**Background**

A packing-hall operator runs palletizing robots on several lines, repairs its own tooling and pays for every stop. It needs a flat, two-channel compressed-air vacuum gripper that lifts closed cartons by their tops.

**Goals**

- Carry 30 kg in cartons up to 400 mm high while the robot accelerates at 5 m/s² upward or sideways.
- Grip and release each channel on its own.
- Grip within 0.25 s, and let go without waiting for the vacuum to leak away.
- Keep the carton if electricity fails while air is still there.
- Weigh at most 3.1 kg.
- Stay within 430 x 265 mm in plan and 100 mm from carton to changer top.
- Stay below 70 dB(A) at 1 m.
- Let fitters replace wearing parts on site with hand tools.

**Constraints**

- Air: 6 to 7 bar through a 10 mm hose, at most 500 L/min.
- Electricity: 24 V, 18 W in steady running, 2 A at most, with RS-485.
- Carton dust, 5 to 40 °C, IP54.
- The site's hand-operated quick changer: the robot half hooks into a rear notch 13 mm wide, 24.5 mm behind centre. Its barbed tongue enters a slot 18 x 5 mm, centred 16 mm in front. Twelve contacts, 3 x 4 at 2 mm pitch, lie 18.3 mm to one side. The tool half bolts on with four M6 screws on the 50 mm circle of ISO 9409-1-50-4-M6.
- The site's stiffening bracket: four M6 holes, 110 x 125 mm.
- The site's suction cups and blanking screws: G3/8.
- 500 grippers a year. This is a premium tool; reliability comes before purchase price.
- The maker has milling, turning, sheet-metal, welding, printing and assembly shops, with outside suppliers for castings, mouldings, cut soft goods, finishing, electronics and catalogue parts.

---

**What the carton asks of the lips**

Thirty kilograms weigh 294 N, and 444 N while the robot accelerates upward at 5 m/s². Sideways the push is only 150 N, but it acts at the carton's middle, 200 mm below the lips, and tips the carton with 30 Nm. That case sizes the cups.

I plan for 30% vacuum, which board cartons usually allow. Eight large cups would do if each sealed about 76 mm, but one lip on a tape seam would then cost an eighth of the grip. I take twenty cups of 50 mm, ten to a channel, so one bad lip costs a twentieth, as long as its ejector keeps up with the leak. Sealing on 48 mm, each holds 1,810 mm² x 0.03 MPa = 54 N, and all twenty hold 1,086 N.

In the sideways case an outer cup carries 294/20 = 15 N of weight. A push toward a corner tips the carton hardest on the corner cup and adds 30,000 x √((93 / 98,800)² + (167.5 / 294,900)²) = 33 N, where 98,800 and 294,900 mm² are the sums of the squared cup distances across and along the plate. The total is 48 N against 54 N. With a friction coefficient of 0.5, the remaining (1,086 - 294) x 0.5 = 396 N resists the 150 N push.

**Air ways without hoses**

Twenty hoses would mean forty joints to leak, and would add height. I make the base plate itself the manifold: 390 x 240 x 18 mm of 6061 aluminium with two ribbed chambers, closed by a bonded 1.21 mm sheet of 5052. Die casting would suit the shape, but 500 a year won't repay a tool this large, so the plate is milled.

The ribs are there for the sheet. At 60% vacuum, an unsupported strip across the 146 mm chamber would see 0.06 x 146² / (2 x 1.21²) = 437 MPa, more than twice the yield strength of 5052-H32. Between ribs the widest bay is 45 mm, which gives 41 MPa. Where a rib is cut away for air, the gap along it is only 12 to 18 mm, or 22 mm where two ribs cross at a port, and the sheet bridges it.

The ports are G3/8, so the site's cups and blanking screws fit. I leave out a check valve at each cup, which saves twenty small moving parts to service. The price is that uncovered ports must be blanked. An open 31 mm² fitting passes roughly 250 L/min at 30% vacuum, more than one ejector draws.

**Two jets in a flat box**

One shared ejector would let a leaking carton on channel A drop the one on B. Each channel gets its own bought three-stage cartridge with a 1.9 mm nozzle, rated 220 L/min. A chamber and its cups hold less than 0.8 L, so reaching 30% takes about 0.8 / 3.7 x ln(1/0.7) = 0.08 s at full flow. Flow falls as vacuum builds, so this has to be timed.

The supply valve is normally open. Without current both ejectors run and keep the carton. Its coil pulls 12 N against an 8 N spring. Because it stays energised through idle periods, I buy it with hold-current reduction, from 7 W to 1.6 W. The 3.2 mm orifice has 2.8 times the nozzle's area. A second, normally shut valve blows air into the chamber to release the carton.

A nitrile flap lies between chamber and ejector. If the air fails it shuts and keeps an airtight load, though a porous carton will still come loose. The robot's air line therefore gets a non-return valve, a 40 L reservoir behind it and a pressure switch that has the carton set down at once when the air falls to 5.5 bar. Both nozzles together pass 440 / 7.3 = 60 L/min measured at line pressure, or 1 L/s, so the fall from 5.5 to 4 bar would take 40 x ln(6.5 / 5) = 10.5 s if the air stayed warm. Expanding this fast it cools, which can cut the time to 10.5 / 1.4 = 7.5 s, and the robot must be done within 6 s. Whether the ejectors still hold a board carton at 4 bar has to be tested; a fence must cover a torn hose. The seven 4 mm holes under the flap give 88 mm² and cost about 2 kPa at full flow.

The exhausts meet in a felt-lined room in the middle of the plate and leave through a grille. A closed silencer would be quieter, but carton dust would choke it. Here air runs along the felt. The felt leaves about 33 of the 48 grille holes open, about 410 mm², which costs roughly 2 kPa at 880 L/min.

I mill the inlet block and both ejector blocks from 6061. Casting would still leave every sealing bore to be machined. Turned tubes on O-rings join the blocks and take up small errors of position.

**A lid that carries the load**

If the blocks hung in the housing, their vacuum seals would close out of sight. I screw and dowel them to solid beds in the plate, where they can be leak-tested in the open. The milled 6061 housing is then a lid, held by eight M5 screws from below.

It also carries the changer, so the roof, mostly 1.8 mm thick, has an 8 mm pad 56 mm wide running from wall to wall. The sideways case puts about 41 Nm into it. Half of that on the section through two changer screws gives 20,500 / (44 x 8² / 6) = 44 MPa, and the weight adds about 8 MPa. 6061-T6 yields near 275 MPa, but sideways moves reverse the load and the threads concentrate it, so fatigue at these holes must be worked out before release.

The changer body and latch are 7075. Two springs push the latch, and either one alone shuts it. At full travel they press 2 x 9.3 = 19 N, which a thumb can manage. The catch slopes 5°, so it draws the joint tight and stays put as long as friction exceeds 0.09. It is greased, so this has to be tried under load and shaking; if it creeps, the slope must be flatter. Tipping loads it with about 43 Nm / 46 mm = 0.9 kN, plus its share of the weight. The site's stiffening bracket bolts to four M6 holes in the housing.

Power and data cross twelve spring contacts to a small board, then a four-wire lead to the control board. The supply lead has JST PH plugs and the valve leads JST ZH, so the two kinds can't be swapped. A sponge cord seals the lid's rim, and foam seals the contact opening and the air fitting. The housing breathes through a mesh vent and two walled-off grille holes, which also gives the vacuum sensors outside air as their reference.

**Putting it together and opening it again**

Dowels go into the plate and the sheet is bonded under a vacuum bag. Then come felt, inlet block, ejector blocks, cartridges and control board. After the leak test, the supply lead is plugged in and the lid goes on. The inlet filter, its ring and the air fitting follow through the lid's wall, and the cups go on last.

Cups and dust filters change from below. For a cartridge, the fitter takes out the air fitting, pulls off the four cups whose lips crowd the inner screws, takes out all eight screws, lifts the lid, unplugs its lead and unscrews one cap. The block stays in place. For a flap, the cap stays in, but the block's valve plug and sensor tube are pulled off, its four screws and the transfer tube's clip come out, and the block is lifted. The bonded sheet can't be opened, so a damaged chamber means a new plate.

**Verdict against the brief**

One change is not yet in the model below, the lighter metalwork, and it holds up the release. The limit on sideways moves, the air reserve and a pressure regulator belong to the robot, and no line may run the gripper without them.

- 30 kg at 5 m/s²: to be tested. By calculation the lips hold, but the margin is thin, 48 N against 54 N at the worst cup, and it needs all twenty cups sealed at 30% vacuum and the load centred. Board cartons call for twofold grip, 2 x 48 / 1,810 = 0.053 MPa, so the robot lifts only once both vacuum sensors show 30%, and its program holds sideways moves to 1.8 m/s² until the control board reports 53% from both. At that limit the worst cup carries 15 + 33 x 1.8 / 5 = 27 N, half of its 54 N. Whether cartons and ejectors reach 53% in time has to be tested; if not, the lips must grow and, as the cups stand only 54 mm apart, be laid out anew. A carton that covers fewer cups must be lighter or moved more gently. The cup necks and the changer catch are to be proof-loaded.
- Separate channels: met, with a chamber, an ejector, a supply valve and a release valve for each.
- Grip in 0.25 s and prompt release: to be tested.
- Carton kept without electricity: met by the normally open valves, as long as there is air.
- Mass 3.1 kg: missed. Plate 1.27, sheet 0.29, housing 0.67, cups and fittings 0.31, blocks and valves 0.62, changer 0.10 and the rest 0.11 make an estimated 3.37 kg. Wide glue lands and solid beds cost the excess; I chose them for tightness, but 3.37 - 3.1 = 0.27 kg must come off them and the housing's walls. How narrow the bond may get has to be worked out and leak-tested.
- Size: met, at 390 x 240 mm and 26 + 18 + 31 + 1.9 + 11.2 = 88.1 mm, against 430 x 265 mm and 100 mm.
- Noise: to be tested. The open silencer is the risk; if it is too loud, the felt room must grow.
- Site repair: met for cups, filters, cartridges, flaps, felt and valves (a channel's two share one plug and are changed as a pair), but not for the bonded chamber.
- Air: to be tested, because the margin at 7 bar is under 4% and the short release blow is still to be measured. If the rated 220 L/min is also each ejector's air use at 6.3 bar, two use 440 L/min there and 440 x 8 / 7.3 = 482 L/min at 7 bar. But well-shaped 1.9 mm nozzles could pass about 540 L/min, over the 500 allowed, so the regulator is set to 6 bar: 540 x 7 / 8 = 473 L/min.
- Electricity: met. All four coils held take 2 x 1.6 + 2 x 3 W, and with the board about 10 W of the 18 W allowed. With all four pulling in together, coils and board take 21 W, or 0.88 A of 2 A. RS-485 has its two wires and a transceiver named for the board; the link is to be tested.
- IP54 and the temperature range: to be tested.
- Changer, bracket and G3/8 interfaces: met as dimensioned, with M6 screws on a 50 mm circle, a 13 mm notch, an 18 x 5 mm slot, 3 x 4 contacts at 2 mm and bracket holes at 110 x 125 mm. The changer's fit is to be tried on the site's robot half.
- Purchase cost: not costed.

design.py (build123d, millimetres) builds the pieces and their assembly, and ends with product, the parts list, where each made piece names the folder of its shop programs. Its other words: bodies: what moves as one, the first standing still; joins: how the copies of a body hold; joints: a tree, each at 0 in the pose drawn; holds_by: the pair that keeps a setting, or hand, or load; stops: copies that meet at the end of a range; springs: their two ends; cables: drawn only; order: each copy with the way it comes from, and how far; show: about six seconds of the product at work; stands: false if it is held, hung or bolted down; mounted: what a wall, door or bench holds; flexes: a piece that bends as the hinge; part_of: the larger machine; carries: the load of its use; yearly: how many are made in a year; spec: the ratings, loads, sizes and flows of such a product; drives: what moves each axis; tools: tool points with their payload. Part 1 of 3:

FILE: design.py
"""Two-channel compressed-air vacuum area gripper for cartons to 30 kg.

X runs along the plate, with channel A at -X; the air inlet faces -Y; the cup lips stand on z = 0.
Air: fitting > filter > inlet block > transfer tube > supply valve > ejector > silencer > grille.
Vacuum: cup > dust filter > chamber in the plate > non-return flap > ejector.
Everything that holds air stands on the suction plate and is leak-tested there; the housing is a lid that carries the changer.
"""

import math
from functools import cache

from build123d import *


UP = (Align.CENTER, Align.CENTER, Align.MIN)
DOWN = (Align.CENTER, Align.CENTER, Align.MAX)
FROM_LEFT = (Align.MIN, Align.CENTER)
FROM_FRONT = (Align.CENTER, Align.MIN)
FROM_BACK = (Align.CENTER, Align.MAX)
SIDES = {"A": -1, "B": 1}


def quadrants(*points):
    """The points and their mirror images about both axes."""
    return list(dict.fromkeys((sx * x, sy * y) for sx in (-1, 1) for sy in (-1, 1) for x, y in points))


def both_lobes(*points):
    return [(side * x, y) for side in SIDES.values() for x, y in points]


# Threads and seals. Screws are set with medium threadlocker, the gallery plugs with thread sealant.
PITCH = {3: 0.5, 5: 0.8, 6: 1.0, 8: 1.25}
CLEAR = {3: 3.4, 5: 5.5, 6: 6.6}
G38, G14, G14_CORE, PIPE_PITCH = 16.66, 13.16, 11.8, 25.4 / 19  # ISO 228 G3/8 and G1/4
CORD, GROOVE_W, GROOVE_DEPTH = 1.5, 1.9, 1.15  # every O-ring and cord of this size is squeezed by a fifth or more
SEAL_Z = GROOVE_DEPTH / 2
SNUG = 0.1  # a ring or tab that faces down is stretched or wedged by so much, and stays in its seat
GLAND = 1.2  # radial room of an O-ring in a bore
LEAD_IN = 0.4
EDGE_BREAK = 0.3  # on the cut edges of plate and sheet that a hand meets
RING_LEAD, BORE_LEAD_ANGLE, SOCKET_LEAD_ANGLE = 0.5, 20, 30  # cones that an O-ring enters by; it stands 0.3 proud of its bore
PLAY = 0.1  # off the diameter of a plug that slides into a reamed bore
REAM_STOCK, REAM_SHORT = 0.5, 0.6  # a sealing bore is drilled so much smaller, and reamed so much less deep
DOWEL_D, DOWEL_L, DOWEL_SHORT = 3, 10, 4  # ISO 2338; the pressed end stands 4 deep
DOWEL_PRESS, DOWEL_SLIP = 0.02, 0.1  # plate and changer are reamed so much under their dowels; housing and blocks so much over

# Cups
CUP_DROP = 26
CUPS = quadrants((52.5, 39), (52.5, 93), (110, 66), (167.5, 39), (167.5, 93))
LIP_D, LIP_EDGE = 50, 0.5
FOLD_D, FOLD_Z, FOLD_R = 48.8, 7.9, 2.6
THROAT_D, THROAT_Z, THROAT_R = 32.4, 3.9, 0.5
NECK_D, NECK_Z = 23, 16.3
CUP_WALL = 1.2
BELLOWS_FOLD, BELLOWS_GRIP = 14, 10  # degrees: until the ribs meet the load, and in a usual grip
CUP_RIBS, CUP_RIB_W, CUP_RIB_FROM, CUP_RIB_TO, CUP_RIB_Z = 6, 3, 7, 14, 12

# Cup fitting
FLANGE_D, FLANGE_T = 19, 2.5
STEM_D, STEM_L, BARB_D, BARB_L = 10, 5, 13, 2.5
CUP_STRETCH = 0.5  # the neck's bore is so much under the stem
PORT_SEAL_D, PORT_SEAL_L, FITTING_RING = 17, 2.4, 14.5
FITTING_L, FITTING_BORE, FITTING_BORE_L, FITTING_KEY = 9.5, 11, 7, 6  # a short G3/8 stud with a 6 mm socket
MESH_D, MESH_T, MESH_PRESS = 12, 0.8, 0.08  # the seat is bored so much under the filter disc

# Suction plate
PLATE_L, PLATE_W, PLATE_T, PLATE_R = 390, 240, 18, 25
RIM, RIM_ROUND, PLATE_CHAMFER = 2, 1, 0.5
SHEET_T, SHEET_PLAY = 1.21, 0.2
FLOOR, PLATE_WALL, CENTRE_WALL, RIB, CELL_R = 1.5, 7, 4.5, 2, 3.5
LEDGE_Z = PLATE_T - SHEET_T
CENTRE_X, ZONE_X = 36.5, 42  # the wall between the centre and each chamber
CROSS_RIBS, LONG_RIB = (78, 110, 157), 66
NOTCH_W, NOTCH_Y = 12, (31, 90)  # air ways through the ribs
PORT_BOSS_D, PORT_BOSS_Z, POST_D, SMALL_POST_D = 22, 10, 13, 9
# The sheet is bonded to every land, rib and post with toughened acrylic, and cured under a vacuum bag; the adhesive is its only seal.
# Round each chamber it bears on a sill, and a shallow bed behind the sill sets the bond line.
GLUE_SILL, GLUE_W, GLUE_T = 0.8, 4, 0.2
BED_FROM, BED_TO, BED_IN, BED_OUT, EXHAUST_BED_TO = 62, 114.5, 9, 17.5, 49  # solid beds under the seals and screws of an ejector block
BLEED_WAY_L, BLEED_WAY_W, BLEED_WAY_DEPTH = 7, 4, 4  # from the blow-off and sensing ports into the chamber
PLENUM_W, PLENUM_FRONT, PLENUM_BACK, PLENUM_FLOOR, EXHAUST_WAY_W = 37, -23.4, 31, 2.5, 14
WELL_W, WELL_Y = 14, -24.8  # the grille's front row is walled off from the exhaust, and lets the housing breathe
VENT_AT, VENT_HOLE_D, VENT_D, VENT_T = (32, -39), 8, 14, 0.3
DECK_SCREW_DEPTH = 7.5
PLATE_SCREWS = quadrants((51.5, 67.5), (145, 67.5))
HEAD_SEAT_D, HEAD_SEAT_DEPTH = 10.2, 3
PIN_D, PIN_L, PIN_DEPTH, PIN_AT = 4, 12, 5, (134.5, 67.5)  # dowels between plate and housing; turned round, they meet solid bosses
PLATE_PINS = both_lobes(PIN_AT)
GRILLE_D, GRILLE_PITCH, GRILLE_ROWS = 4, 6, (2, 4, 6, 6, 6, 6, 6, 6, 4, 2)
GRILLE = [((i - (n - 1) / 2) * GRILLE_PITCH, (j - (len(GRILLE_ROWS) - 1) / 2) * GRILLE_PITCH) for j, n in enumerate(GRILLE_ROWS) for i in range(n)]
MARK_X, MARK_D, MARK_OUT = 110, 2.5, 0.8  # upright grooves in the rim, in line with the cup groups
MARKS = quadrants((0, PLATE_W / 2 + MARK_OUT), (MARK_X, PLATE_W / 2 + MARK_OUT), (PLATE_L / 2 + MARK_OUT, 0))
DIMPLE_IN, DIMPLE_BALL, DIMPLE_DEPTH = 4.7, 9.525, 1.1
DIMPLES = quadrants((0, PLATE_W / 2 - DIMPLE_IN), (MARK_X, PLATE_W / 2 - DIMPLE_IN), (PLATE_L / 2 - DIMPLE_IN, LONG_RIB))
FELT_T, FELT_LAYERS, FELT_TIGHT, BAFFLE_W = 6, 3, 0.2, 6  # one pad and two baffles
DECK = CUP_DROP + PLATE_T  # top of rim and sheet: housing and manifold count their heights from here

# Housing
HOUSING_L, HOUSING_W, HOUSING_H, HOUSING_R, HOUSING_ROUND = 310, 155, 31, 15, 8
WAIST_Y, WAIST_R = 43.5, 44
WALL, ROOF, HOLLOW_R, ROOF_FILLET, ROOF_STEP = 3.5, 1.8, 6.5, 2.286, 0.5
BRACKET_HOLES = quadrants((55, 62.5))
SCREW_BOSS_D, SCREW_DEPTH, BRACKET_DEPTH = 11, 11.5, 12
PAD_Z, PAD_W = 23, 56  # the pad that carries the changer, from wall to wall
RAIL_Y, RAIL_W, RAIL_Z, RAIL_FROM, RAIL_TO = -14, 3, 25.5, 36, 143  # a rib under the roof, cut back over the wires
GASKET_D, GASKET_GROOVE_W, GASKET_DEPTH = 2, 1.8, 1.4  # sponge cord, gripped by a groove in the middle of the wall
INLET_Z, INLET_HOLE_D = 11.5, 18.2
INLET_FLAT_W, INLET_WALL = 28, 3.7
COLLAR_W, COLLAR_H, COLLAR_T, COLLAR_HOLE_D = 26, 22, 1.5, 16.6  # foam that closes the wall round the air fitting
CHANGER_DOWEL_DEPTH, PIN_SLIP_DEPTH = 4.6, 7.3
TOP = DECK + HOUSING_H

# Tool side of the quick changer; its screws stand on the circle of ISO 9409-1-50-4-M6.
DISC_D, DISC_T = 71, 1.9
CHANGER_D, CHANGER_H, BOLT_CIRCLE = 63, 11.2, 50
CHANGER_SCREWS = quadrants((BOLT_CIRCLE / 2 * math.cos(math.radians(45)),) * 2)
CHANGER_DOWELS = [(-8, 19), (25, 13.5)]
SEAT_D, POST_R, CROWN_EDGE = 11, 0.8, 0.3
BAY_W, BAY_Z, CONTACT_BAY_X, PLAIN_BAY_X, SMALL_R = 22, 2.1, -12.5, 10, 1.7
FORK_W, FORK_Y, FORK_R = 13, 24.5, 2.5
HOOK_DEPTH, HOOK_Z, HOOK_H = 2, 3.1, 3  # groove that the robot side hooks into
PANEL_W, PANEL_FROM, PANEL_TO, PANEL_DEPTH = 20, -19, 22.5, 1
CATCH_SLOT_L, CATCH_SLOT_W, CATCH_SLOT_Y = 18, 5, -16
SHELF_D, SHELF_Y, SHELF_Z, FRONT_NOTCH_W, FRONT_NOTCH_Y = 60.6, -28, 8.2, 9, -20.5
BROW = [(21, -23.5), (15, -25.4), (math.sqrt((SHELF_D / 2) ** 2 - SHELF_Y**2), SHELF_Y)]
FRONT_Y = -24.4
LATCH_W, LATCH_H, LATCH_PLAY, LATCH_TRAVEL = 12.6, 7, 0.2, 2.8
SLIDE_W, SLIDE_FRONT, LATCH_BACK, LATCH_HEADROOM = 16.4, -23.5, 7.5, 0.1  # the latch inside the body; guide and catch are greased
BUTTON_REACH, WING_D, WING_T, WING_SPAN, WING_Z = 39.3, 66.4, 1.7, 30, 2.5
CATCH_OVERLAP, CATCH_WINDOW_W, CATCH_WINDOW_L = 2.3, 8.4, 6
CATCH_Y = CATCH_SLOT_Y + CATCH_SLOT_W / 2 - CATCH_OVERLAP
CATCH_BEVEL, CATCH_BEVEL_ANGLE = 2.4, 30  # wider than the overlap; degrees from upright
CATCH_ROOM_L, CATCH_ROOM_H, CATCH_SLOPE = 3.3, 2.4, 5  # under the catch bar, for the barb of the tongue; the slope locks itself
STOP_D, STOP_Y = 4, -5.5
SPRING_D, SPRING_WIRE, SPRING_L, SPRING_FREE, SPRING_BORE, SPRING_SEAT = 4, 0.5, 13, 17.5, 4.2, 8  # 5.7 N each, 9.3 N pressed
SPRING_XS, SPRING_Y = (-3.5, 3.5), LATCH_BACK - SPRING_SEAT
CARRIER_L, CARRIER_H, CARRIER_PLAY, GUIDE_W, GUIDE_H, GUIDE_BEVEL = 13, 5.6, 0.15, 3.2, 8.5, 2
CHANNEL_W = BAY_W - 2 * (CARRIER_PLAY + GUIDE_W)
CARRIER_X = CONTACT_BAY_X - CARRIER_L / 2
CARRIER_FLANGE, CARRIER_FLANGE_T = 1, 1
CONTACT_X, CONTACT_PITCH, CONTACT_TIP_Z = -18.3, 2, 7.4
HEADER_SIZE, HEADER_R = (6.8, 8.8), 1.2
CONTACT_D, CONTACT_FOOT_D, CONTACT_FOOT_T = 1.2, 1.5, 0.3
CONTACT_ROWS = [(j - 1.5) * CONTACT_PITCH for j in range(4)]
CONTACTS = [(CONTACT_X + i * CONTACT_PITCH, y) for i in (-1, 0, 1) for y in CONTACT_ROWS]
CONTACT_BOARD_SIZE, CONTACT_SOCKET_X = (14.6, 21), CARRIER_X + 1.25  # the board lies in a window of the disc
CONTACT_GASKET_SIZE, CONTACT_GASKET_T, CONTACT_GASKET_DEPTH, PLUG_WAY_SIZE, WINDOW_R, WINDOW_PLAY = (14.2, 19), 2, 1, (8.8, 14), 2, 0.2
CHANGER_Z = TOP + DISC_T

# Inlet block, which also covers the silencer, and transfer tubes
BLOCK_H = 21
COVER_W, COVER_FRONT, COVER_BACK, COVER_T, COVER_LAND = 49, -38, 38.5, 3, 1.7
TEE_STEM_W, TEE_BAR_W, TEE_BACK, TEE_R = 20, 14, -9, 3.3
COVER_SCREWS, COVER_DOWELS = both_lobes((14.5, -34.5), (21, 35.2)), both_lobes((21, -34.5))
GALLERY_Y, GALLERY_Z, GALLERY_D = -24, 7.5, 6.8
CROSS_Y, CROSS_D = -21.8, 5  # from the filter's room to both sockets
TUBE_D, TUBE_BODY_D, TUBE_BORE, TUBE_END, TUBE_FLOAT, TUBE_SEAL, TUBE_RING, SOCKET_L = 10, 11.1, 5, 7, 0.3, 3, 7.5, 7.5
TUBE_SLIDE = 7.5  # without its clip a tube slides so far into the inlet block, and frees its ejector block
TUBE_CLIP_D, TUBE_CLIP_OD, TUBE_CLIP_T, TUBE_CLIP_GROOVE = 7, 14, 0.9, 1.1  # DIN 6799
MOUNT_SEAT_D, MOUNT_SEAT_Z, BLOCK_DOWEL_DEPTH = 6, 12.5, 5.2

# Air inlet: the G1/4 port is in the inlet block, and the fitting reaches it through the housing's wall
HOSE_D, AIR_KEY = 10, 7
AIR_THREAD_L, AIR_TAP_DEPTH, AIR_CORE_DEPTH, AIR_SEAL_ID = 8, 10, 12.8, 13  # ISO 1179 G1/4, sealed at the shoulder; the tap's lead lies beyond the stud
AIR_FLANGE_D, AIR_BODY_D, AIR_NECK_D, AIR_RING_D, AIR_REACH = 17.6, 15, 12.8, 14.4, 20
AIR_SUNK = WAIST_Y + COVER_FRONT
INLET_RING_ID, INLET_CORD, FILTER_NECK_D, FILTER_NECK_L = 8, 2, 8.4, 2.1  # squeezed between the filter's neck and the bore, it seals and holds the filter
FILTER_D, FILTER_L, FILTER_RIM_D, FILTER_RIM, FILTER_BORE = 7.6, 13, 11.3, 0.6, 9
FILTER_Y = COVER_FRONT + AIR_CORE_DEPTH

# Ejector blocks, as for channel B
BLOCK_FROM, BLOCK_TO, BARREL_W, BLOCK_R = 27, 136, 23, 5
HEAD_FROM, HEAD_TO, VALVE_Y = 66, 131.5, -31
BORE_Z, BORE_D, NOZZLE_SEAT_D, DIFFUSER_SEAT_D, BORE_END, OUTLET_D, OUTLET_END = BLOCK_H / 2, 16, 14.5, 13, 56, 11.5, 39
BORE_STEPS = [(BORE_D, 111.2), (NOZZLE_SEAT_D, 64), (DIFFUSER_SEAT_D, BORE_END)]  # so that no O-ring rubs over a port on its way in
EXHAUST_X, EXHAUST_D, EXHAUST_RING = 38, 12, 16
FLAP_X, FLAP_D, FLAP_T, CHECK_RING, CHECK_BULGE_D = 77.5, 16.8, 1, 30, 36
FLAP_ROOM_L, FLAP_ROOM_W, FLAP_ROOM_R, FLAP_ROOM_H = 23, 20.4, 8, 17  # 185 mm2 free round the flap, and 150 under its edge when it lifts
SUCTION_D, SUCTION_PITCH = 4, 5.2  # seven holes, whose webs carry the flap against the vacuum
SUCTION_HOLES = [(FLAP_X, 0), *[(FLAP_X + SUCTION_PITCH * math.cos(k * math.pi / 3), SUCTION_PITCH * math.sin(k * math.pi / 3)) for k in range(6)]]
HINGE_Y, TAB_Y, TAB_L, TAB_W, TAB_NECK, TAB_DEPTH, FLAP_LIFT = 9, 11.7, 12, 4, 8, 0.8, 20
TAB_ROOM = 1.4  # the block clamps the flap's neck; the tab behind it has room to bulge
LUG_Y, LUG_D = 13, 8.6
BLOCK_SCREWS, BLOCK_DOWELS = [(x, y) for x in (44, CROSS_RIBS[1]) for y in (-LUG_Y, LUG_Y)], [(35, -LUG_Y), (102, -LUG_Y)]
SUPPLY_X, RELEASE_X, RELEASE_Y, VALVE_Z, VALVE_SCREW_X = 117, 88.5, -18, 15, 11
SUPPLY_D, RELEASE_D, BLEED_D, SMALL_RING = 4, 2, 3, 3.5
SENSE_X, SENSE_Y, SENSE_LUG_W, SENSE_FACE, SENSE_Z = 101, LUG_Y, 11, 19.5, 11.5
BLEED_PORTS = [(RELEASE_X, RELEASE_Y), (SENSE_X, SENSE_Y)]
CAP_THREAD, CAP_PITCH, CAP_THREAD_L, CAP_L, CAP_HEAD_D, CAP_HEAD_T, CAP_KEY = 18, 1, 6.5, 15.5, 20, 2.5, 8
CAP_SEAL, CAP_RING, NOZZLE_RING, DIFFUSER_RING = 3, 13.5, 12, 10.5
CAP_TAP_DEPTH, CAP_CORE_DEPTH, PLUG_L, PLUG_TAP_DEPTH = 8, 9.7, 8, 10
EXHAUST_DEPTH, BLEED_DEPTH, VALVE_SCREW_DEPTH, BARB_DEPTH = 17, 17, 7, 4.3
VALVE_PORTS = [(SUPPLY_X, SUPPLY_D, SUPPLY_D, -SUPPLY_D), (RELEASE_X, RELEASE_D, BLEED_D, RELEASE_Y)]  # x, inlet, outlet, and where the outlet ends
DECK_DOWELS = both_lobes(*BLOCK_DOWELS) + COVER_DOWELS

# Bought ejector cartridge and valves
CARTRIDGE_PLAY = 0.3  # behind the cap; the air presses it onto its shoulder
CARTRIDGE_L = BLOCK_TO - CAP_L - CARTRIDGE_PLAY - BORE_END
CARTRIDGE_TAIL, CARTRIDGE_WAIST, CARTRIDGE_LAND, CARTRIDGE_INLET, NOZZLE_D = 10, 11, 7, 10, 1.9
VALVE_W, VALVE_T, VALVE_H, COIL_W, COIL_H, COIL_L = 28, 10, 19, 16, 19, 27
PLUNGER_D, PLUNGER_L, VALVE_SEAT, VALVE_STROKE, PORT_RING = 7, 16, 5, 1, 4

# Control board, on four standoffs with its parts facing up
BOARD_L, BOARD_FROM, BOARD_TO, BOARD_T, BOARD_Z, BOARD_GAP = 170, 18.5, 50, 1.6, 6, 1
BOARD_SCREWS, BOARD_KEEP_D = both_lobes((33, 23), (80.5, 45.5)), 8.5
STANDOFF_HEX, STANDOFF_STUD, STANDOFF_DEPTH = 5.5, 6, 5
DECK_SCREWS = both_lobes(*BLOCK_SCREWS) + COVER_SCREWS + BOARD_SCREWS
SENSOR_X, SENSOR_Y, SENSOR_W, SENSOR_H, SENSOR_PORT_X, SENSOR_PORT_L, SENSOR_VENT_Z = 72, 28, 12, 9.6, 2, 6.5, 7  # SENSOR_X is that of its vacuum port
SENSORS = [(x + SENSOR_PORT_X, y) for x, y in both_lobes((SENSOR_X, SENSOR_Y))]
# The supply lead has JST PH plugs and the valve leads the finer JST ZH, so neither mates with the other's socket.
# Both valve sockets have one pin-out; B's is turned half round, so that pin 1 lies outward on both.
SOCKETS, SOCKET_TURNS = {"supply": (8, 25), "A": (-50, 25), "B": (50, 25)}, {"supply": 0, "A": 0, "B": 180}
SOCKET_SIZE, PLUG_SIZE, WIRE_D = (12, 5, 6.6), (9.8, 3.6, 6.8), 1.2  # JST PH, 24 AWG
VALVE_SOCKET_SIZE, VALVE_PLUG_SIZE, VALVE_WIRE_PITCH, VALVE_WIRE_D = (9, 3.7, 5.5), (7.5, 2.6, 5), 1.5, 1  # JST ZH, 26 AWG
HOSE_OD, HOSE_ID, HOSE_BARB_D, HOSE_GRIP, HOSE_BEND_Y = 4, 2.5, 3, 4.5, 45
BARB_HEX, BARB_HEX_L = 5, 2.5
CLIP_AT, CLIP_W, CLIP_H = ((SUPPLY_X + RELEASE_X) / 2, -3), 10, 3


def core(d):
    return d - PITCH[d]


def drilled(d, depth):
    """How deep the core hole of a blind thread goes."""
    return depth + 1.6 * PITCH[d]


def tapped_hole(d, depth):
    CounterBoreHole(core(d) / 2, d / 2, depth, drilled(d, depth))


def reamed_hole(d, depth):
    CounterBoreHole((d - REAM_STOCK) / 2, d / 2, depth, depth + REAM_SHORT)


def lead_in(d, size=LEAD_IN):
    """The chamfer at the mouth of a hole."""
    Cone(d / 2, d / 2 + size, size, align=DOWN, mode=Mode.SUBTRACT)


def ring_lead(d, angle, size=RING_LEAD):
    """The cone by which an O-ring enters a bore."""
    Cone(d / 2, d / 2 + size, size / math.tan(math.radians(angle)), align=DOWN, mode=Mode.SUBTRACT)


def under(z=0):
    """A plane for holes that are drilled upward."""
    return Plane((0, 0, z), x_dir=(1, 0, 0), z_dir=(0, 0, -1))


def from_below(points, z=0):
    return Locations(*[under(z).location * Pos(x, -y) for x, y in points])


def facing(at, way):
    return Locations(Plane(at, z_dir=way).location)


def grown(sketch, by):
    with BuildSketch() as result:
        for face in sketch.faces():
            add(Face(face.outer_wire().offset_2d(by)))
    return result.sketch


def band(sketch, outer, inner):
    with BuildSketch() as result:
        add(grown(sketch, outer))
        add(grown(sketch, inner), mode=Mode.SUBTRACT)
    return result.sketch


def ring_groove(ring_id):
    with BuildSketch() as groove:
        Circle(ring_id / 2 + SNUG + GROOVE_W)
        Circle(ring_id / 2 + SNUG, mode=Mode.SUBTRACT)
    return groove.sketch


def ring_seat(ring_id):
    """The counterbore that holds a small O-ring round a port."""
    return ring_id + 2 * CORD - SNUG


def strip(x0, x1, y0, y1, radius=0):
    with BuildSketch() as result:
        with Locations(((x0 + x1) / 2, (y0 + y1) / 2)):
            RectangleRounded(x1 - x0, y1 - y0, radius) if radius else Rectangle(x1 - x0, y1 - y0)
    return result.sketch


def milled(sketch, radius):
    """A pocket as a round cutter leaves it: no corner tighter than the radius."""
    with BuildSketch() as result:
        for face in sketch.faces():
            for path in shrunk(face, radius):
                add(Face(path.offset_2d(radius)))
    return result.sketch


def shrunk(face, by):
    try:
        return [face.outer_wire().offset_2d(-by)]
    except (RuntimeError, ValueError):
        return []


# ---------------------------------------------------------------- suction plate and top sheet


@cache
def plate_outline(inset=0):
    with BuildSketch() as outline:
        RectangleRounded(PLATE_L - 2 * inset, PLATE_W - 2 * inset, PLATE_R - inset)
    return outline.sketch


@cache
def zone():
    """The vacuum chamber of channel B, without its ribs."""
    with BuildSketch() as chamber:
        add(plate_outline(PLATE_WALL))
        with Locations((ZONE_X, 0)):
            Rectangle(PLATE_L, PLATE_W, align=FROM_LEFT, mode=Mode.INTERSECT)
        fillet(chamber.vertices().group_by(Axis.X)[0], CELL_R)
    return chamber.sketch


@cache
def cells(bosses):
    """The cells of chamber B between ribs, beds and posts: below the tops of the port bosses, or above them."""
    with BuildSketch() as ribbed:
        add(zone())
        with Locations(*[(x, 0) for x in CROSS_RIBS]):
            Rectangle(RIB, PLATE_W, mode=Mode.SUBTRACT)
        with Locations((0, -LONG_RIB), (0, LONG_RIB)):
            Rectangle(PLATE_L, RIB, align=FROM_LEFT, mode=Mode.SUBTRACT)
        add(strip(0, EXHAUST_BED_TO, -BED_OUT, BED_OUT), mode=Mode.SUBTRACT)
        add(strip(BED_FROM, BED_TO, -BED_OUT, BED_OUT), mode=Mode.SUBTRACT)
        add(strip(BED_FROM, BED_TO, -BED_IN, BED_IN))  # the suction channel under the flap
        with Locations(*PLATE_SCREWS, *quadrants(PIN_AT)):
            Circle(POST_D / 2, mode=Mode.SUBTRACT)
        with Locations(*quadrants(BOARD_SCREWS[-1], (RELEASE_X, RELEASE_Y))):
            Circle(SMALL_POST_D / 2, mode=Mode.SUBTRACT)
        if bosses:
            with Locations(*CUPS):
                Circle(PORT_BOSS_D / 2, mode=Mode.SUBTRACT)
    return milled(ribbed.sketch, CELL_R)


NOTCHES = [(x, side * y) for x in CROSS_RIBS for y in NOTCH_Y for side in (-1, 1)]
CROSSINGS = [(x, y) for x, y in CUPS if abs(y) == LONG_RIB]  # ports where two ribs cross: each opens into four cells


@cache
def plenum(margin=0):
    """The room over the grille that both ejectors exhaust into."""
    return strip(-PLENUM_W / 2 - margin, PLENUM_W / 2 + margin, PLENUM_FRONT - margin, PLENUM_BACK + margin, CELL_R + margin)


@cache
def exhaust_way():
    with BuildSketch() as way:
        SlotOverall(2 * EXHAUST_X + EXHAUST_D, EXHAUST_WAY_W)
    return way.sketch


@cache
def bleed_ways():
    with BuildSketch() as ways:
        with Locations(*[(x, y + math.copysign(BLEED_WAY_L / 2, y)) for x, y in both_lobes(*BLEED_PORTS)]):
            SlotCenterToCenter(BLEED_WAY_L, BLEED_WAY_W, rotation=90)
    return ways.sketch


@cache
def centre_cells():
    """Four pockets between the chambers that save weight. The one in front of the plenum joins the vent to the grille's front row."""
    with BuildSketch() as room:
        Rectangle(2 * CENTRE_X, PLATE_W - 2 * CENTRE_WALL)
        with Locations((0, -LONG_RIB), (0, LONG_RIB)):
            Rectangle(PLATE_L, RIB, mode=Mode.SUBTRACT)
        add(strip(-ZONE_X, ZONE_X, -BED_OUT, BOARD_SCREWS[0][1] + SMALL_POST_D / 2), mode=Mode.SUBTRACT)
        add(strip(-COVER_W / 2, COVER_W / 2, COVER_FRONT, COVER_BACK), mode=Mode.SUBTRACT)
        add(strip(-WELL_W / 2, WELL_W / 2, COVER_FRONT, WELL_Y))
        with Locations(*DIMPLES):
            Circle(SMALL_POST_D / 2, mode=Mode.SUBTRACT)
    return milled(room.sketch, CELL_R)


@cache
def glue_bed():
    return band(zone(), GLUE_SILL + GLUE_W, GLUE_SILL)


@cache
def make_suction_plate():
    ledge = Plane.XY.offset(LEDGE_Z)
    with BuildPart() as plate:
        extrude(plate_outline(), PLATE_T)
        fillet(plate.edges().group_by(Axis.Z)[-1], RIM_ROUND)
        chamfer(plate.edges().group_by(Axis.Z)[0], PLATE_CHAMFER)
        with BuildSketch(ledge):
            add(plate_outline(RIM))
        extrude(amount=SHEET_T, mode=Mode.SUBTRACT)
        chamfer(plate.faces().sort_by(Axis.Z)[-1].inner_wires()[0].edges(), EDGE_BREAK)
        with BuildSketch(Plane.XY.offset(FLOOR)):
            add(centre_cells())
            with PolarLocations(0, 2):
                add(cells(True))
        extrude(amount=PLATE_T, mode=Mode.SUBTRACT)
        with BuildSketch(Plane.XY.offset(PORT_BOSS_Z)):
            with PolarLocations(0, 2):
                add(cells(False))
            with Locations(*both_lobes(*NOTCHES)):
                Rectangle(2 * RIB, NOTCH_W)
            with Locations(*CROSSINGS):
                Circle(PORT_BOSS_D / 2)
        extrude(amount=PLATE_T, mode=Mode.SUBTRACT)
        for sketch, floor in ((plenum(), PLENUM_FLOOR), (exhaust_way(), PLENUM_FLOOR), (bleed_ways(), LEDGE_Z - BLEED_WAY_DEPTH)):
            with BuildSketch(ledge):
                add(sketch)
            extrude(amount=floor - LEDGE_Z, mode=Mode.SUBTRACT)
        with BuildSketch(ledge):
            with PolarLocations(0, 2):
                add(glue_bed())
        extrude(amount=-GLUE_T, mode=Mode.SUBTRACT)
        with from_below(CUPS):  # G3/8 ports with a smooth mouth for the O-ring
            CounterBoreHole(G38 / 2, PORT_SEAL_D / 2, PORT_SEAL_L, PLATE_T)
            lead_in(PORT_SEAL_D)
        with from_below(PLATE_SCREWS):
            CounterBoreHole(CLEAR[5] / 2, HEAD_SEAT_D / 2, HEAD_SEAT_DEPTH, PLATE_T)
            lead_in(HEAD_SEAT_D, EDGE_BREAK)
        with from_below(GRILLE):
            Hole(GRILLE_D / 2, PLATE_T)
            lead_in(GRILLE_D, EDGE_BREAK)
        with Locations(ledge):
            with Locations(*DECK_SCREWS):
                tapped_hole(3, DECK_SCREW_DEPTH)
            for d, depth, places in ((PIN_D, PIN_DEPTH, PLATE_PINS), (DOWEL_D, DOWEL_SHORT, DECK_DOWELS)):
                with Locations(*places):
                    Hole((d - DOWEL_PRESS) / 2, depth)
                    lead_in(d)
        with Locations(*MARKS):
            Cylinder(MARK_D / 2, PLATE_T, align=UP, mode=Mode.SUBTRACT)
        with Locations(*[(x, y, DIMPLE_DEPTH - DIMPLE_BALL / 2) for x, y in DIMPLES]):
            Sphere(DIMPLE_BALL / 2, rotation=(0, 90, 0), mode=Mode.SUBTRACT)
    return plate.part


def sheet_holes():
    """Diameter and places of each kind of hole in the top sheet."""
    return [
        (CLEAR[5], PLATE_SCREWS),
        (PIN_D + 0.6, PLATE_PINS),
        (CLEAR[3], DECK_SCREWS + DECK_DOWELS),
        (EXHAUST_D, both_lobes((EXHAUST_X, 0))),
        (SUCTION_D, both_lobes(*SUCTION_HOLES)),
        (BLEED_D, both_lobes(*BLEED_PORTS)),
        (VENT_HOLE_D, [VENT_AT]),
    ]


@cache
def make_top_sheet():
    """The felt goes in and out through its window."""
    with BuildPart() as sheet:
        with BuildSketch():
            add(plate_outline(RIM + SHEET_PLAY))
            add(plenum(), mode=Mode.SUBTRACT)
            for d, places in sheet_holes():
                with Locations(*places):
                    Circle(d / 2, mode=Mode.SUBTRACT)
        extrude(amount=SHEET_T)
        chamfer(sheet.faces().sort_by(Axis.Z)[-1].outer_wire().edges(), EDGE_BREAK)
    return sheet.part


@cache
def make_silencer_pad():
    """Lines the roof of the plenum. The exhaust runs along the felt to the open grille, so carton dust can't choke the ejectors."""
    with BuildPart() as pad:
        extrude(plenum(FELT_TIGHT), FELT_T)
    return pad.part


@cache
def make_silencer_baffle():
    """Two of them stand between the two jets, line the ends of the plenum and keep the pad up against the cover."""
    with BuildPart() as baffle:
        with BuildSketch() as felt:
            add(plenum())
            with Locations(*both_lobes(((BAFFLE_W + PLENUM_W) / 2, (PLENUM_FRONT + PLENUM_BACK) / 2))):
                RectangleRounded(PLENUM_W, PLENUM_BACK - PLENUM_FRONT - 2 * BAFFLE_W, CELL_R, mode=Mode.SUBTRACT)
            fillet([v for v in felt.vertices() if abs(v.X) > PLENUM_W / 2 - 0.01 and PLENUM_FRONT + CELL_R + 1 < v.Y < PLENUM_BACK - CELL_R - 1], 1)
        extrude(amount=FELT_T)
    return baffle.part


def cord_along(sketch, d):
    """Like every soft seal, a cord is drawn at its free size, reaching into what squeezes it."""
    path = sketch.face().outer_wire()
    with BuildPart() as cord:
        with BuildSketch(Plane(path @ 0, z_dir=path % 0)):
            Circle(d / 2)
        sweep(path=path)
    return cord.part


# ---------------------------------------------------------------- housing


@cache
def housing_outline():
    with BuildSketch() as outline:
        Rectangle(HOUSING_L, HOUSING_W)
        with Locations((0, WAIST_Y + WAIST_R), (0, -WAIST_Y - WAIST_R)):
            Circle(WAIST_R, mode=Mode.SUBTRACT)
        fillet([v for v in outline.vertices() if abs(v.Y) > HOUSING_W / 2 - 0.1], HOUSING_R)
    return outline.sketch


@cache
def hollow():
    """The room between the walls, the bosses and the flat behind the air inlet."""
    with BuildSketch() as room:
        add(grown(housing_outline(), -WALL))
        with Locations(*PLATE_SCREWS, *BRACKET_HOLES, *quadrants(PIN_AT)):
            Circle(SCREW_BOSS_D / 2, mode=Mode.SUBTRACT)
        with Locations(*[(x, math.copysign(HOUSING_W / 2, y)) for x, y in PLATE_SCREWS]):
            Rectangle(SCREW_BOSS_D / 2, 2 * (HOUSING_W / 2 - PLATE_SCREWS[-1][1]), mode=Mode.SUBTRACT)
        with Locations((0, -WAIST_Y)):
            Rectangle(INLET_FLAT_W, 2 * INLET_WALL, mode=Mode.SUBTRACT)
    return milled(room.sketch, HOLLOW_R)


@cache
def roof_pockets():
    """What is sunk to the roof, between the changer's pad, the rail and the bosses."""
    with BuildSketch() as room:
        add(hollow())
        add(grown(housing_outline(), -WALL - ROOF_STEP), mode=Mode.INTERSECT)
        Rectangle(PAD_W, HOUSING_W, mode=Mode.SUBTRACT)
        with Locations((0, RAIL_Y)):
            Rectangle(HOUSING_L, RAIL_W, mode=Mode.SUBTRACT)
    return milled(room.sketch, HOLLOW_R)


@cache
def rail_reliefs():
    with BuildSketch() as reliefs:
        with Locations(*both_lobes(((RAIL_FROM + RAIL_TO) / 2, RAIL_Y))):
            SlotOverall(RAIL_TO - RAIL_FROM, 2 * HOLLOW_R + 1)
    return reliefs.sketch


@cache
def gasket_groove():
    return band(housing_outline(), (GASKET_GROOVE_W - WALL) / 2, (-GASKET_GROOVE_W - WALL) / 2)


def contact_window(size, margin=0):
    """An outline about the middle of the contact carrier."""
    with BuildSketch() as window:
        with Locations((CARRIER_X, 0)):
            RectangleRounded(size[0] + 2 * margin, size[1] + 2 * margin, WINDOW_R + margin)
    return window.sketch


@cache
def make_housing():
    top = Plane.XY.offset(HOUSING_H)
    with BuildPart() as housing:
        extrude(housing_outline(), HOUSING_H, dir=(0, 0, 1))
        fillet(housing.edges().group_by(Axis.Z)[-1], HOUSING_ROUND)
        with BuildPart(mode=Mode.SUBTRACT) as pockets:
            extrude(roof_pockets().moved(Pos(Z=PAD_Z)), HOUSING_H - ROOF - PAD_Z, dir=(0, 0, 1))
            fillet(pockets.edges().group_by(Axis.Z)[-1], ROOF_FILLET)
        extrude(hollow(), PAD_Z, dir=(0, 0, 1), mode=Mode.SUBTRACT)
        extrude(rail_reliefs(), RAIL_Z, dir=(0, 0, 1), mode=Mode.SUBTRACT)
        extrude(gasket_groove(), GASKET_DEPTH, dir=(0, 0, 1), mode=Mode.SUBTRACT)
        for sketch, depth in ((contact_window(CONTACT_GASKET_SIZE, WINDOW_PLAY), CONTACT_GASKET_DEPTH), (contact_window(PLUG_WAY_SIZE), HOUSING_H - PAD_Z)):
            with BuildSketch(top):
                add(sketch)
            extrude(amount=-depth, mode=Mode.SUBTRACT)
        with from_below(PLATE_SCREWS):
            tapped_hole(5, SCREW_DEPTH)
        with from_below(PLATE_PINS):
            Hole((PIN_D + DOWEL_SLIP) / 2, PIN_SLIP_DEPTH)
            lead_in(PIN_D + DOWEL_SLIP)
        with Locations(top):
            with Locations(*BRACKET_HOLES):
                tapped_hole(6, BRACKET_DEPTH)
            with Locations(*CHANGER_SCREWS):
                Hole(3, HOUSING_H - PAD_Z)
            with Locations(*CHANGER_DOWELS):
                Hole((DOWEL_D + DOWEL_SLIP) / 2, CHANGER_DOWEL_DEPTH)
                lead_in(DOWEL_D + DOWEL_SLIP)
        with facing((0, -WAIST_Y, INLET_Z), (0, -1, 0)):
            Hole(INLET_HOLE_D / 2, INLET_WALL)
    return housing.part


@cache
def make_housing_gasket():
    return cord_along(grown(housing_outline(), -WALL / 2), GASKET_D)


@cache
def make_inlet_collar():
    """Self-adhesive foam on the inside of the wall; it grips the air fitting."""
    with BuildPart() as collar:
        with BuildSketch():
            RectangleRounded(COLLAR_W, COLLAR_H, WINDOW_R)
            Circle(COLLAR_HOLE_D / 2, mode=Mode.SUBTRACT)
        extrude(amount=COLLAR_T)
    return collar.part


@cache
def make_contact_gasket():
    """Seals the way of the supply plug, between housing and contact board."""
    with BuildPart() as gasket:
        with BuildSketch():
            add(contact_window(CONTACT_GASKET_SIZE))
            add(contact_window(PLUG_WAY_SIZE), mode=Mode.SUBTRACT)
        extrude(amount=CONTACT_GASKET_T)
    return gasket.part


# ---------------------------------------------------------------- quick changer


def mirrored(points):
    return [*points, *[(-x, y) for x, y in reversed(points)]]


@cache
def changer_outline():
    """A circle whose front is drawn in above the latch's wings."""
    with BuildSketch() as outline:
        Circle(CHANGER_D / 2)
        with BuildSketch(mode=Mode.SUBTRACT):
            Polygon(*mirrored([(BROW[0][0], -CHANGER_D), *BROW]), align=None)
        with BuildSketch():
            Circle(SHELF_D / 2)
            Rectangle(2 * BROW[-1][0], CHANGER_D, align=FROM_BACK, mode=Mode.INTERSECT)
        fillet([v for v in outline.vertices() if any(abs(abs(v.X) - x) < 0.1 for x, y in BROW[:2])], 3 * SMALL_R)
    return outline.sketch


def open_bay(x, y, width, angle, radius):
    """A pocket that runs from (x, y) out through the changer's side."""
    with BuildSketch() as bay:
        with Locations(Pos(x, y) * Rot(Z=angle)):
            RectangleRounded(CHANGER_D / 2, width, radius, align=FROM_LEFT)
    return bay.sketch


@cache
def changer_crown():
    """What stands above the floor: between two side bays, the fork's notch and the screw seats, of which the rear two are open."""
    with BuildSketch() as crown:
        add(changer_outline())
        add(open_bay(CONTACT_BAY_X, 0, BAY_W, 180, SMALL_R), mode=Mode.SUBTRACT)
        add(open_bay(PLAIN_BAY_X, 0, BAY_W, 0, SMALL_R), mode=Mode.SUBTRACT)
        add(open_bay(0, FORK_Y, FORK_W, 90, FORK_R), mode=Mode.SUBTRACT)
        for x, y in CHANGER_SCREWS:
            with Locations((x, y)):
                Circle(SEAT_D / 2, mode=Mode.SUBTRACT)
                if y > 0:
                    Rectangle(SEAT_D, CHANGER_D / 4, align=FROM_FRONT, mode=Mode.SUBTRACT)
        on_rim = [v for v in crown.vertices() if math.hypot(v.X, v.Y) > CHANGER_D / 2 - 0.01 and v.Y > -BAY_W]
        fillet(on_rim, POST_R)
    return crown.sketch


def hook_groove():
    return open_bay(0, FORK_Y - HOOK_DEPTH, FORK_W, 90, FORK_R + HOOK_DEPTH + 0.5)


@cache
def top_panel():
    with BuildSketch() as panel:
        with Locations((0, PANEL_FROM)):
            RectangleRounded(PANEL_W, PANEL_TO - PANEL_FROM, SMALL_R, align=FROM_FRONT)
        Rectangle(CHANGER_D / 2 + SEAT_D / 2, BAY_W)
    return panel.sketch


@cache
def front_step():
    with BuildSketch() as step:
        with Locations((0, SHELF_Y)):
            Rectangle(CHANGER_D / 2, SEAT_D, align=FROM_BACK)
        with Locations((0, FRONT_NOTCH_Y)):
            RectangleRounded(FRONT_NOTCH_W, SEAT_D, SMALL_R, align=FROM_BACK)
        fillet([v for v in step.vertices() if abs(v.Y - SHELF_Y) < 0.1 and abs(v.X) < FRONT_NOTCH_W], FORK_R)
    return step.sketch


@cache
def catch_slot():
    with BuildSketch() as slot:
        with Locations((0, CATCH_SLOT_Y)):
            RectangleRounded(CATCH_SLOT_L, CATCH_SLOT_W, SMALL_R)
    return slot.sketch


@cache
def latch_way():
    """Under the changer: the latch's guide round its stop post; the springs bear on its back wall."""
    back = SPRING_Y + SPRING_L
    with BuildSketch() as way:
        with Locations((0, FRONT_Y)):
            Rectangle(CHANGER_D - SEAT_D, SEAT_D + 1, align=FROM_BACK)
        with Locations((0, back)):
            RectangleRounded(SLIDE_W + 2 * LATCH_PLAY, back + CHANGER_D / 2, SMALL_R, align=FROM_BACK)
        with Locations((0, STOP_Y)):
            Circle(STOP_D / 2, mode=Mode.SUBTRACT)
    return way.sketch


@cache
def carrier_outline(margin=0):
    with BuildSketch() as outline:
        with Locations((CARRIER_X, 0)):
            RectangleRounded(CARRIER_L + 2 * margin, BAY_W + 2 * margin, SMALL_R + margin)
    return outline.sketch


@cache
def make_changer_body():
    top = Plane.XY.offset(CHANGER_H)
    with BuildPart() as body:
        extrude(changer_outline(), BAY_Z, dir=(0, 0, 1))
        extrude(changer_crown(), CHANGER_H, dir=(0, 0, 1))
        chamfer(body.faces().sort_by(Axis.Z)[-1].edges(), CROWN_EDGE)
        for sketch, floor in ((top_panel(), CHANGER_H - PANEL_DEPTH), (front_step(), SHELF_Z), (catch_slot(), LATCH_H)):
            with BuildSketch(top):
                add(sketch)
            extrude(amount=floor - CHANGER_H, mode=Mode.SUBTRACT)
        with BuildSketch(Plane.XY.offset(HOOK_Z)):
            add(hook_groove())
        extrude(amount=HOOK_H, mode=Mode.SUBTRACT)
        extrude(latch_way(), LATCH_H + LATCH_HEADROOM, dir=(0, 0, 1), mode=Mode.SUBTRACT)
        extrude(carrier_outline(), BAY_Z, mode=Mode.SUBTRACT)
        extrude(carrier_outline(CARRIER_FLANGE), CARRIER_FLANGE_T + CARRIER_PLAY, mode=Mode.SUBTRACT)
        with from_below(CHANGER_SCREWS):
            Hole(CLEAR[6] / 2, BAY_Z)
        with from_below(CHANGER_DOWELS):
            Hole((DOWEL_D - DOWEL_PRESS) / 2, DOWEL_SHORT)
            lead_in(DOWEL_D)
    return body.part


def disc_holes():
    return [(CLEAR[6], CHANGER_SCREWS), (DOWEL_D + 0.5, CHANGER_DOWELS)]


@cache
def make_changer_disc():
    with BuildPart() as disc:
        Cylinder(DISC_D / 2, DISC_T, align=UP)
        chamfer(disc.edges().sort_by(Axis.Z)[-1], LEAD_IN)
        extrude(contact_window(CONTACT_BOARD_SIZE, WINDOW_PLAY), DISC_T, mode=Mode.SUBTRACT)
        for d, places in disc_holes():
            with Locations(*places):
                Hole(d / 2)
    return disc.part


@cache
def latch_bar():
    with BuildSketch() as bar:
        with Locations((0, LATCH_BACK)):
            Rectangle(LATCH_W, 2 * BUTTON_REACH, align=FROM_BACK)
        Circle(BUTTON_REACH, mode=Mode.INTERSECT)
        fillet([v for v in bar.vertices() if abs(v.X) > 1], 1)
        add(strip(-SLIDE_W / 2, SLIDE_W / 2, SLIDE_FRONT, LATCH_BACK))
        fillet([v for v in bar.vertices() if abs(v.X) > SLIDE_W / 2 - 0.01], 0.5)
        fillet([v for v in bar.vertices() if abs(v.Y - SLIDE_FRONT) < 0.01 and abs(v.X) < LATCH_W / 2 + 0.01], 1.3)
    return bar.sketch


@cache
def latch_outline():
    """The bar with the two wings that close the opening round the button."""
    with BuildSketch() as outline:
        Circle(WING_D / 2)
        Circle(WING_D / 2 - WING_T, mode=Mode.SUBTRACT)
        Rectangle(WING_SPAN, WING_D, align=FROM_BACK, mode=Mode.INTERSECT)
        add(latch_bar())
        roots = [v for v in outline.vertices() if abs(abs(v.X) - LATCH_W / 2) < 0.01 and -WING_D / 2 < v.Y < FRONT_Y]
        fillet(roots, 1.3)
    return outline.sketch


@cache
def latch_windows():
    with BuildSketch() as windows:
        with Locations((0, CATCH_Y)):
            RectangleRounded(CATCH_WINDOW_W, CATCH_WINDOW_L, SMALL_R, align=FROM_BACK)
        with Locations((0, STOP_Y - LATCH_TRAVEL / 2)):
            SlotOverall(STOP_D + LATCH_TRAVEL + 0.1, STOP_D + 3 * LATCH_PLAY, rotation=90)
    return windows.sketch


CATCH_PLANE = Plane(Pos(0, CATCH_Y, CATCH_ROOM_H) * Rot(X=-CATCH_SLOPE))


@cache
def catch_room():
    """On the sloping underside of the catch bar, from its edge."""
    return strip(-CATCH_WINDOW_W / 2, CATCH_WINDOW_W / 2, -CATCH_ROOM_L, CATCH_ROOM_L, SMALL_R)

@cache
def make_latch():
    """The robot side's tongue pushes it back by the bevel. Then either spring wedges the catch bar over the tongue's barb,
    which draws the joint tight about 0.5 mm before the latch reaches its stop."""
    with BuildPart() as latch:
        extrude(latch_outline(), LATCH_H, dir=(0, 0, 1))
        with BuildSketch():
            add(strip(-WING_SPAN, WING_SPAN, -WING_D, -WING_D / 2 + SEAT_D / 2 + WING_T))
            Rectangle(LATCH_W, 3 * BUTTON_REACH, mode=Mode.SUBTRACT)
        extrude(amount=WING_Z, mode=Mode.SUBTRACT)
        chamfer(latch.faces().sort_by(Axis.Z)[-1].edges(), LEAD_IN)
        extrude(latch_windows(), LATCH_H, dir=(0, 0, 1), mode=Mode.SUBTRACT)
        top = latch.faces().sort_by(Axis.Z)[-1]
        mouth = min(top.inner_wires(), key=lambda wire: wire.center().Y)
        chamfer(mouth.edges(), CATCH_BEVEL, CATCH_BEVEL / math.tan(math.radians(CATCH_BEVEL_ANGLE)), reference=top)
        with BuildSketch(CATCH_PLANE):
            add(catch_room())
        extrude(amount=-LATCH_H, mode=Mode.SUBTRACT)
        for x in SPRING_XS:
            with facing((x, LATCH_BACK, LATCH_H / 2), (0, 1, 0)):
                Hole(SPRING_BORE / 2, SPRING_SEAT)
    return latch.part


@cache
def make_latch_spring():
    with BuildPart() as spring:
        Cylinder(SPRING_D / 2, SPRING_L, align=UP)
        Hole(SPRING_D / 2 - SPRING_WIRE)
    return spring.part


def header_outline(margin=0):
    with BuildSketch() as outline:
        with Locations((CONTACT_X, 0)):
            RectangleRounded(HEADER_SIZE[0] + 2 * margin, HEADER_SIZE[1] + 2 * margin, HEADER_R + margin)
    return outline.sketch


@cache
def make_contact_carrier():
    """It slips over the soldered header, and holds the contact board down on its gasket."""
    inner = CHANNEL_W / 2
    with BuildPart() as carrier:
        extrude(carrier_outline(-CARRIER_PLAY), GUIDE_H)
        extrude(carrier_outline(CARRIER_FLANGE - CARRIER_PLAY), CARRIER_FLANGE_T)
        with BuildSketch(Plane.YZ):
            Polygon(*mirrored([(inner, CARRIER_H), (inner, GUIDE_H - GUIDE_BEVEL), (inner + GUIDE_BEVEL, GUIDE_H)]), align=None)
        extrude(amount=CHANGER_D, both=True, mode=Mode.SUBTRACT)
        extrude(header_outline(PLAY), CARRIER_H, mode=Mode.SUBTRACT)
    return carrier.part


@cache
def make_contact_board():
    with BuildPart() as board:
        extrude(contact_window(CONTACT_BOARD_SIZE), BOARD_T)
    return board.part


# ---------------------------------------------------------------- manifold


@cache
def cover_outline():
    return strip(-COVER_W / 2, COVER_W / 2, COVER_FRONT, COVER_BACK, 1)


@cache
def tee_outline():
    """A cross: the inlet and its filter along y, the two sockets along x."""
    with BuildSketch() as outline:
        add(strip(-TEE_STEM_W / 2, TEE_STEM_W / 2, COVER_FRONT, TEE_BACK))
        add(strip(-COVER_W / 2, COVER_W / 2, GALLERY_Y - TEE_BAR_W / 2, GALLERY_Y + TEE_BAR_W / 2))
        fillet([v for v in outline.vertices() if abs(v.X) < COVER_W / 4 and COVER_FRONT + 1 < v.Y < TEE_BACK - 1], TEE_R)
    return outline.sketch


@cache
def cover_groove():
    return band(plenum(), COVER_LAND + GROOVE_W, COVER_LAND)


def tube_socket(depth):
    reamed_hole(TUBE_D, depth)
    ring_lead(TUBE_D, SOCKET_LEAD_ANGLE)


@cache
def make_inlet_block():
    with BuildPart() as block:
        extrude(cover_outline(), COVER_T)
        extrude(tee_outline(), BLOCK_H, dir=(0, 0, 1))
        extrude(cover_groove(), GROOVE_DEPTH, dir=(0, 0, 1), mode=Mode.SUBTRACT)
        with facing((0, COVER_FRONT, INLET_Z), (0, -1, 0)):  # G1/4, the filter's seat and its room
            CounterBoreHole(G14_CORE / 2, G14 / 2, AIR_TAP_DEPTH, AIR_CORE_DEPTH)
            Hole(FILTER_BORE / 2, AIR_CORE_DEPTH + FILTER_L + 0.5)
        for side in SIDES.values():
            with facing((side * COVER_W / 2, GALLERY_Y, GALLERY_Z), (side, 0, 0)):
                tube_socket(SOCKET_L + TUBE_SLIDE)
        with facing((0, CROSS_Y, GALLERY_Z), (1, 0, 0)):
            Cylinder(CROSS_D / 2, COVER_W, mode=Mode.SUBTRACT)
        with from_below(COVER_SCREWS):
            Hole(CLEAR[3] / 2, COVER_T)
        with from_below(COVER_DOWELS):
            Hole((DOWEL_D + DOWEL_SLIP) / 2, COVER_T)
            lead_in(DOWEL_D + DOWEL_SLIP)
    return block.part


@cache
def make_cover_cord():
    return cord_along(plenum(COVER_LAND + CORD / 2), CORD)


TUBE_FROM = COVER_W / 2 + TUBE_FLOAT - TUBE_END
TUBE_L = HEAD_FROM - TUBE_FLOAT + TUBE_END - TUBE_FROM


@cache
def make_transfer_tube():
    """It floats on its two O-rings, between its clip at the inlet block and its shoulder at the ejector block."""
    with BuildPart() as tube:
        Cylinder((TUBE_D - PLAY) / 2, TUBE_L, align=UP)
        chamfer(tube.edges().filter_by(GeomType.CIRCLE), LEAD_IN)
        with Locations((0, 0, TUBE_END + TUBE_SLIDE)):
            Cylinder(TUBE_BODY_D / 2, TUBE_L - 2 * TUBE_END - TUBE_SLIDE, align=UP)
        with BuildSketch(Plane.XZ):
            with Locations((TUBE_D / 2, TUBE_SEAL), (TUBE_D / 2, TUBE_L - TUBE_SEAL)):
                Rectangle(2 * GLAND, 2)
            with Locations((TUBE_D / 2, TUBE_END)):
                Rectangle(TUBE_D - TUBE_CLIP_D, TUBE_CLIP_GROOVE, align=FROM_FRONT)
        revolve(axis=Axis.Z, mode=Mode.SUBTRACT)
        Hole(TUBE_BORE / 2)
    return tube.part


@cache
def block_outline():
    with BuildSketch() as outline:
        add(strip(BLOCK_FROM, BLOCK_TO, -BARREL_W / 2, BARREL_W / 2, 1))
        add(strip(HEAD_FROM, HEAD_TO, VALVE_Y, 0, 1))
        with Locations((FLAP_X, 0)):
            Circle(CHECK_BULGE_D / 2)
        for x, y in BLOCK_SCREWS + BLOCK_DOWELS:
            with Locations((x, y / 2)):
                SlotCenterToCenter(abs(y), LUG_D, rotation=90)
        with Locations((SENSE_X, 0)):
            RectangleRounded(SENSE_LUG_W, SENSE_FACE, 2, align=FROM_FRONT)
    return grown(grown(outline.sketch, BLOCK_R), -BLOCK_R)


def flap_tab(margin=0):
    with BuildSketch() as tab:
        with Locations((0, TAB_Y)):
            SlotOverall(TAB_L + 2 * margin, TAB_W + 2 * margin)
    return tab.sketch


def flap_outline(margin=0):
    with BuildSketch() as outline:
        Circle(FLAP_D / 2 + margin)
        Rectangle(TAB_NECK + 2 * margin, TAB_Y, align=FROM_FRONT)
        add(flap_tab(margin))
    return outline.sketch


@cache
def flap_room():
    """The suction chamber round the cartridge. The flap hinges at its wall and rises under the cartridge."""
    return strip(FLAP_X - FLAP_ROOM_L / 2, FLAP_X + FLAP_ROOM_L / 2, HINGE_Y - FLAP_ROOM_W, HINGE_Y, FLAP_ROOM_R)


def bore_leads():
    """Diameter, place along x and radial size of the lead-in to each seat of the cartridge's bore."""
    mouths = [BLOCK_TO - CAP_CORE_DEPTH] + [end for d, end in BORE_STEPS]
    return [(d, x, LEAD_IN if d == BORE_D else RING_LEAD) for (d, end), x in zip(BORE_STEPS, mouths)]


@cache
def make_ejector_block_b():
    with BuildPart() as block:
        extrude(block_outline(), BLOCK_H, dir=(0, 0, 1))
        with facing((BLOCK_TO, 0, BORE_Z), (1, 0, 0)):  # the cartridge's bore, M18 x 1 at its mouth
            CounterBoreHole((CAP_THREAD - CAP_PITCH) / 2, CAP_THREAD / 2, CAP_TAP_DEPTH, CAP_CORE_DEPTH)
            for d, end in BORE_STEPS:
                reamed_hole(d, BLOCK_TO - end - REAM_SHORT)
            Hole(OUTLET_D / 2, BLOCK_TO - OUTLET_END)
        for d, x, size in bore_leads():
            with facing((x, 0, BORE_Z), (1, 0, 0)):
                ring_lead(d, BORE_LEAD_ANGLE, size)
        with facing((HEAD_FROM, GALLERY_Y, GALLERY_Z), (-1, 0, 0)):  # supply gallery
            tube_socket(SOCKET_L)
        with facing((HEAD_TO, GALLERY_Y, GALLERY_Z), (1, 0, 0)):
            CounterBoreHole(GALLERY_D / 2, 4, PLUG_TAP_DEPTH, HEAD_TO - HEAD_FROM - 1)
        for x, inlet, outlet, to in VALVE_PORTS:
            with facing((x, VALVE_Y, GALLERY_Z), (0, -1, 0)):
                Hole(inlet / 2, GALLERY_Y - VALVE_Y - 1)
            with facing((x, VALVE_Y, VALVE_Z), (0, -1, 0)):
                Hole(outlet / 2, to - VALVE_Y)
            for side in (-1, 1):
                with facing((x + side * VALVE_SCREW_X, VALVE_Y, VALVE_Z), (0, -1, 0)):
                    tapped_hole(3, VALVE_SCREW_DEPTH)
        with from_below(BLEED_PORTS):  # blow-off and sensing ports, on the cup side of the flap
            CounterBoreHole(BLEED_D / 2, ring_seat(SMALL_RING) / 2, GROOVE_DEPTH, BLEED_DEPTH)
        with facing((SENSE_X, SENSE_FACE, SENSE_Z), (0, 1, 0)):
            CounterBoreHole(core(3) / 2, 3 / 2, BARB_DEPTH, SENSE_FACE - SENSE_Y)
        with from_below([(EXHAUST_X, 0)]):
            Hole(EXHAUST_D / 2, EXHAUST_DEPTH)
        extrude(flap_room(), FLAP_ROOM_H, dir=(0, 0, 1), mode=Mode.SUBTRACT)
        extrude(flap_outline(-SNUG).moved(Pos(X=FLAP_X)), TAB_DEPTH, dir=(0, 0, 1), mode=Mode.SUBTRACT)
        extrude(flap_tab(-SNUG).moved(Pos(X=FLAP_X)), TAB_ROOM, dir=(0, 0, 1), mode=Mode.SUBTRACT)
        with BuildSketch():
            for x, ring in ((EXHAUST_X, EXHAUST_RING), (FLAP_X, CHECK_RING)):
                with Locations((x, 0)):
                    add(ring_groove(ring))
        extrude(amount=GROOVE_DEPTH, mode=Mode.SUBTRACT)
        with Locations(*[(x, y, BLOCK_H) for x, y in BLOCK_SCREWS]):
            CounterBoreHole(CLEAR[3] / 2, MOUNT_SEAT_D / 2, BLOCK_H - MOUNT_SEAT_Z, BLOCK_H)
        with from_below(BLOCK_DOWELS):
            Hole((DOWEL_D + DOWEL_SLIP) / 2, BLOCK_DOWEL_DEPTH)
            lead_in(DOWEL_D + DOWEL_SLIP)
    return block.part


@cache
def make_ejector_block_a():
    with BuildPart() as block:
        mirror(make_ejector_block_b(), about=Plane.YZ)
    return block.part


@cache
def make_ejector_cap():
    """Head on z = 0, nose toward -z."""
    nose, thread, root, c = (BORE_D - PLAY) / 2, CAP_THREAD / 2, BORE_D / 2 - GLAND, LEAD_IN
    seal = CAP_SEAL - CAP_L
    with BuildPart() as cap:
        with BuildSketch(Plane.XZ):
            Polygon(
                (0, -CAP_L), (nose - c, -CAP_L), (nose, c - CAP_L), (nose, seal - 1), (root, seal - 1), (root, seal + 1), (nose, seal + 1),
                (nose, -CAP_THREAD_L), (thread - 0.7, -CAP_THREAD_L), (thread, 0.7 - CAP_THREAD_L), (thread, -2), (nose, -2), (nose, 0),
                (CAP_HEAD_D / 2, 0), (CAP_HEAD_D / 2, CAP_HEAD_T - c), (CAP_HEAD_D / 2 - c, CAP_HEAD_T), (0, CAP_HEAD_T), align=None,
            )
        revolve(axis=Axis.Z)
        with Locations((0, 0, CAP_HEAD_T)):
            Hole(CAP_KEY / 2 + 0.05, CAP_KEY + 1)
        with BuildSketch(Plane.XY.offset(CAP_HEAD_T)):
            RegularPolygon(CAP_KEY / 2, 6, major_radius=False)
        extrude(amount=2 - CAP_KEY, mode=Mode.SUBTRACT)
    return cap.part


@cache
def make_flap():
    with BuildPart() as flap:
        extrude(flap_outline(), FLAP_T, dir=(0, 0, 1))
    return flap.part


# ---------------------------------------------------------------- cups


def tangent_point(point, centre, radius, side):
    """Where a line from the point touches the circle."""
    dx, dz = point[0] - centre[0], point[1] - centre[1]
    angle = math.atan2(dz, dx) + side * math.acos(radius / math.hypot(dx, dz))
    return (centre[0] + radius * math.cos(angle), centre[1] + radius * math.sin(angle))
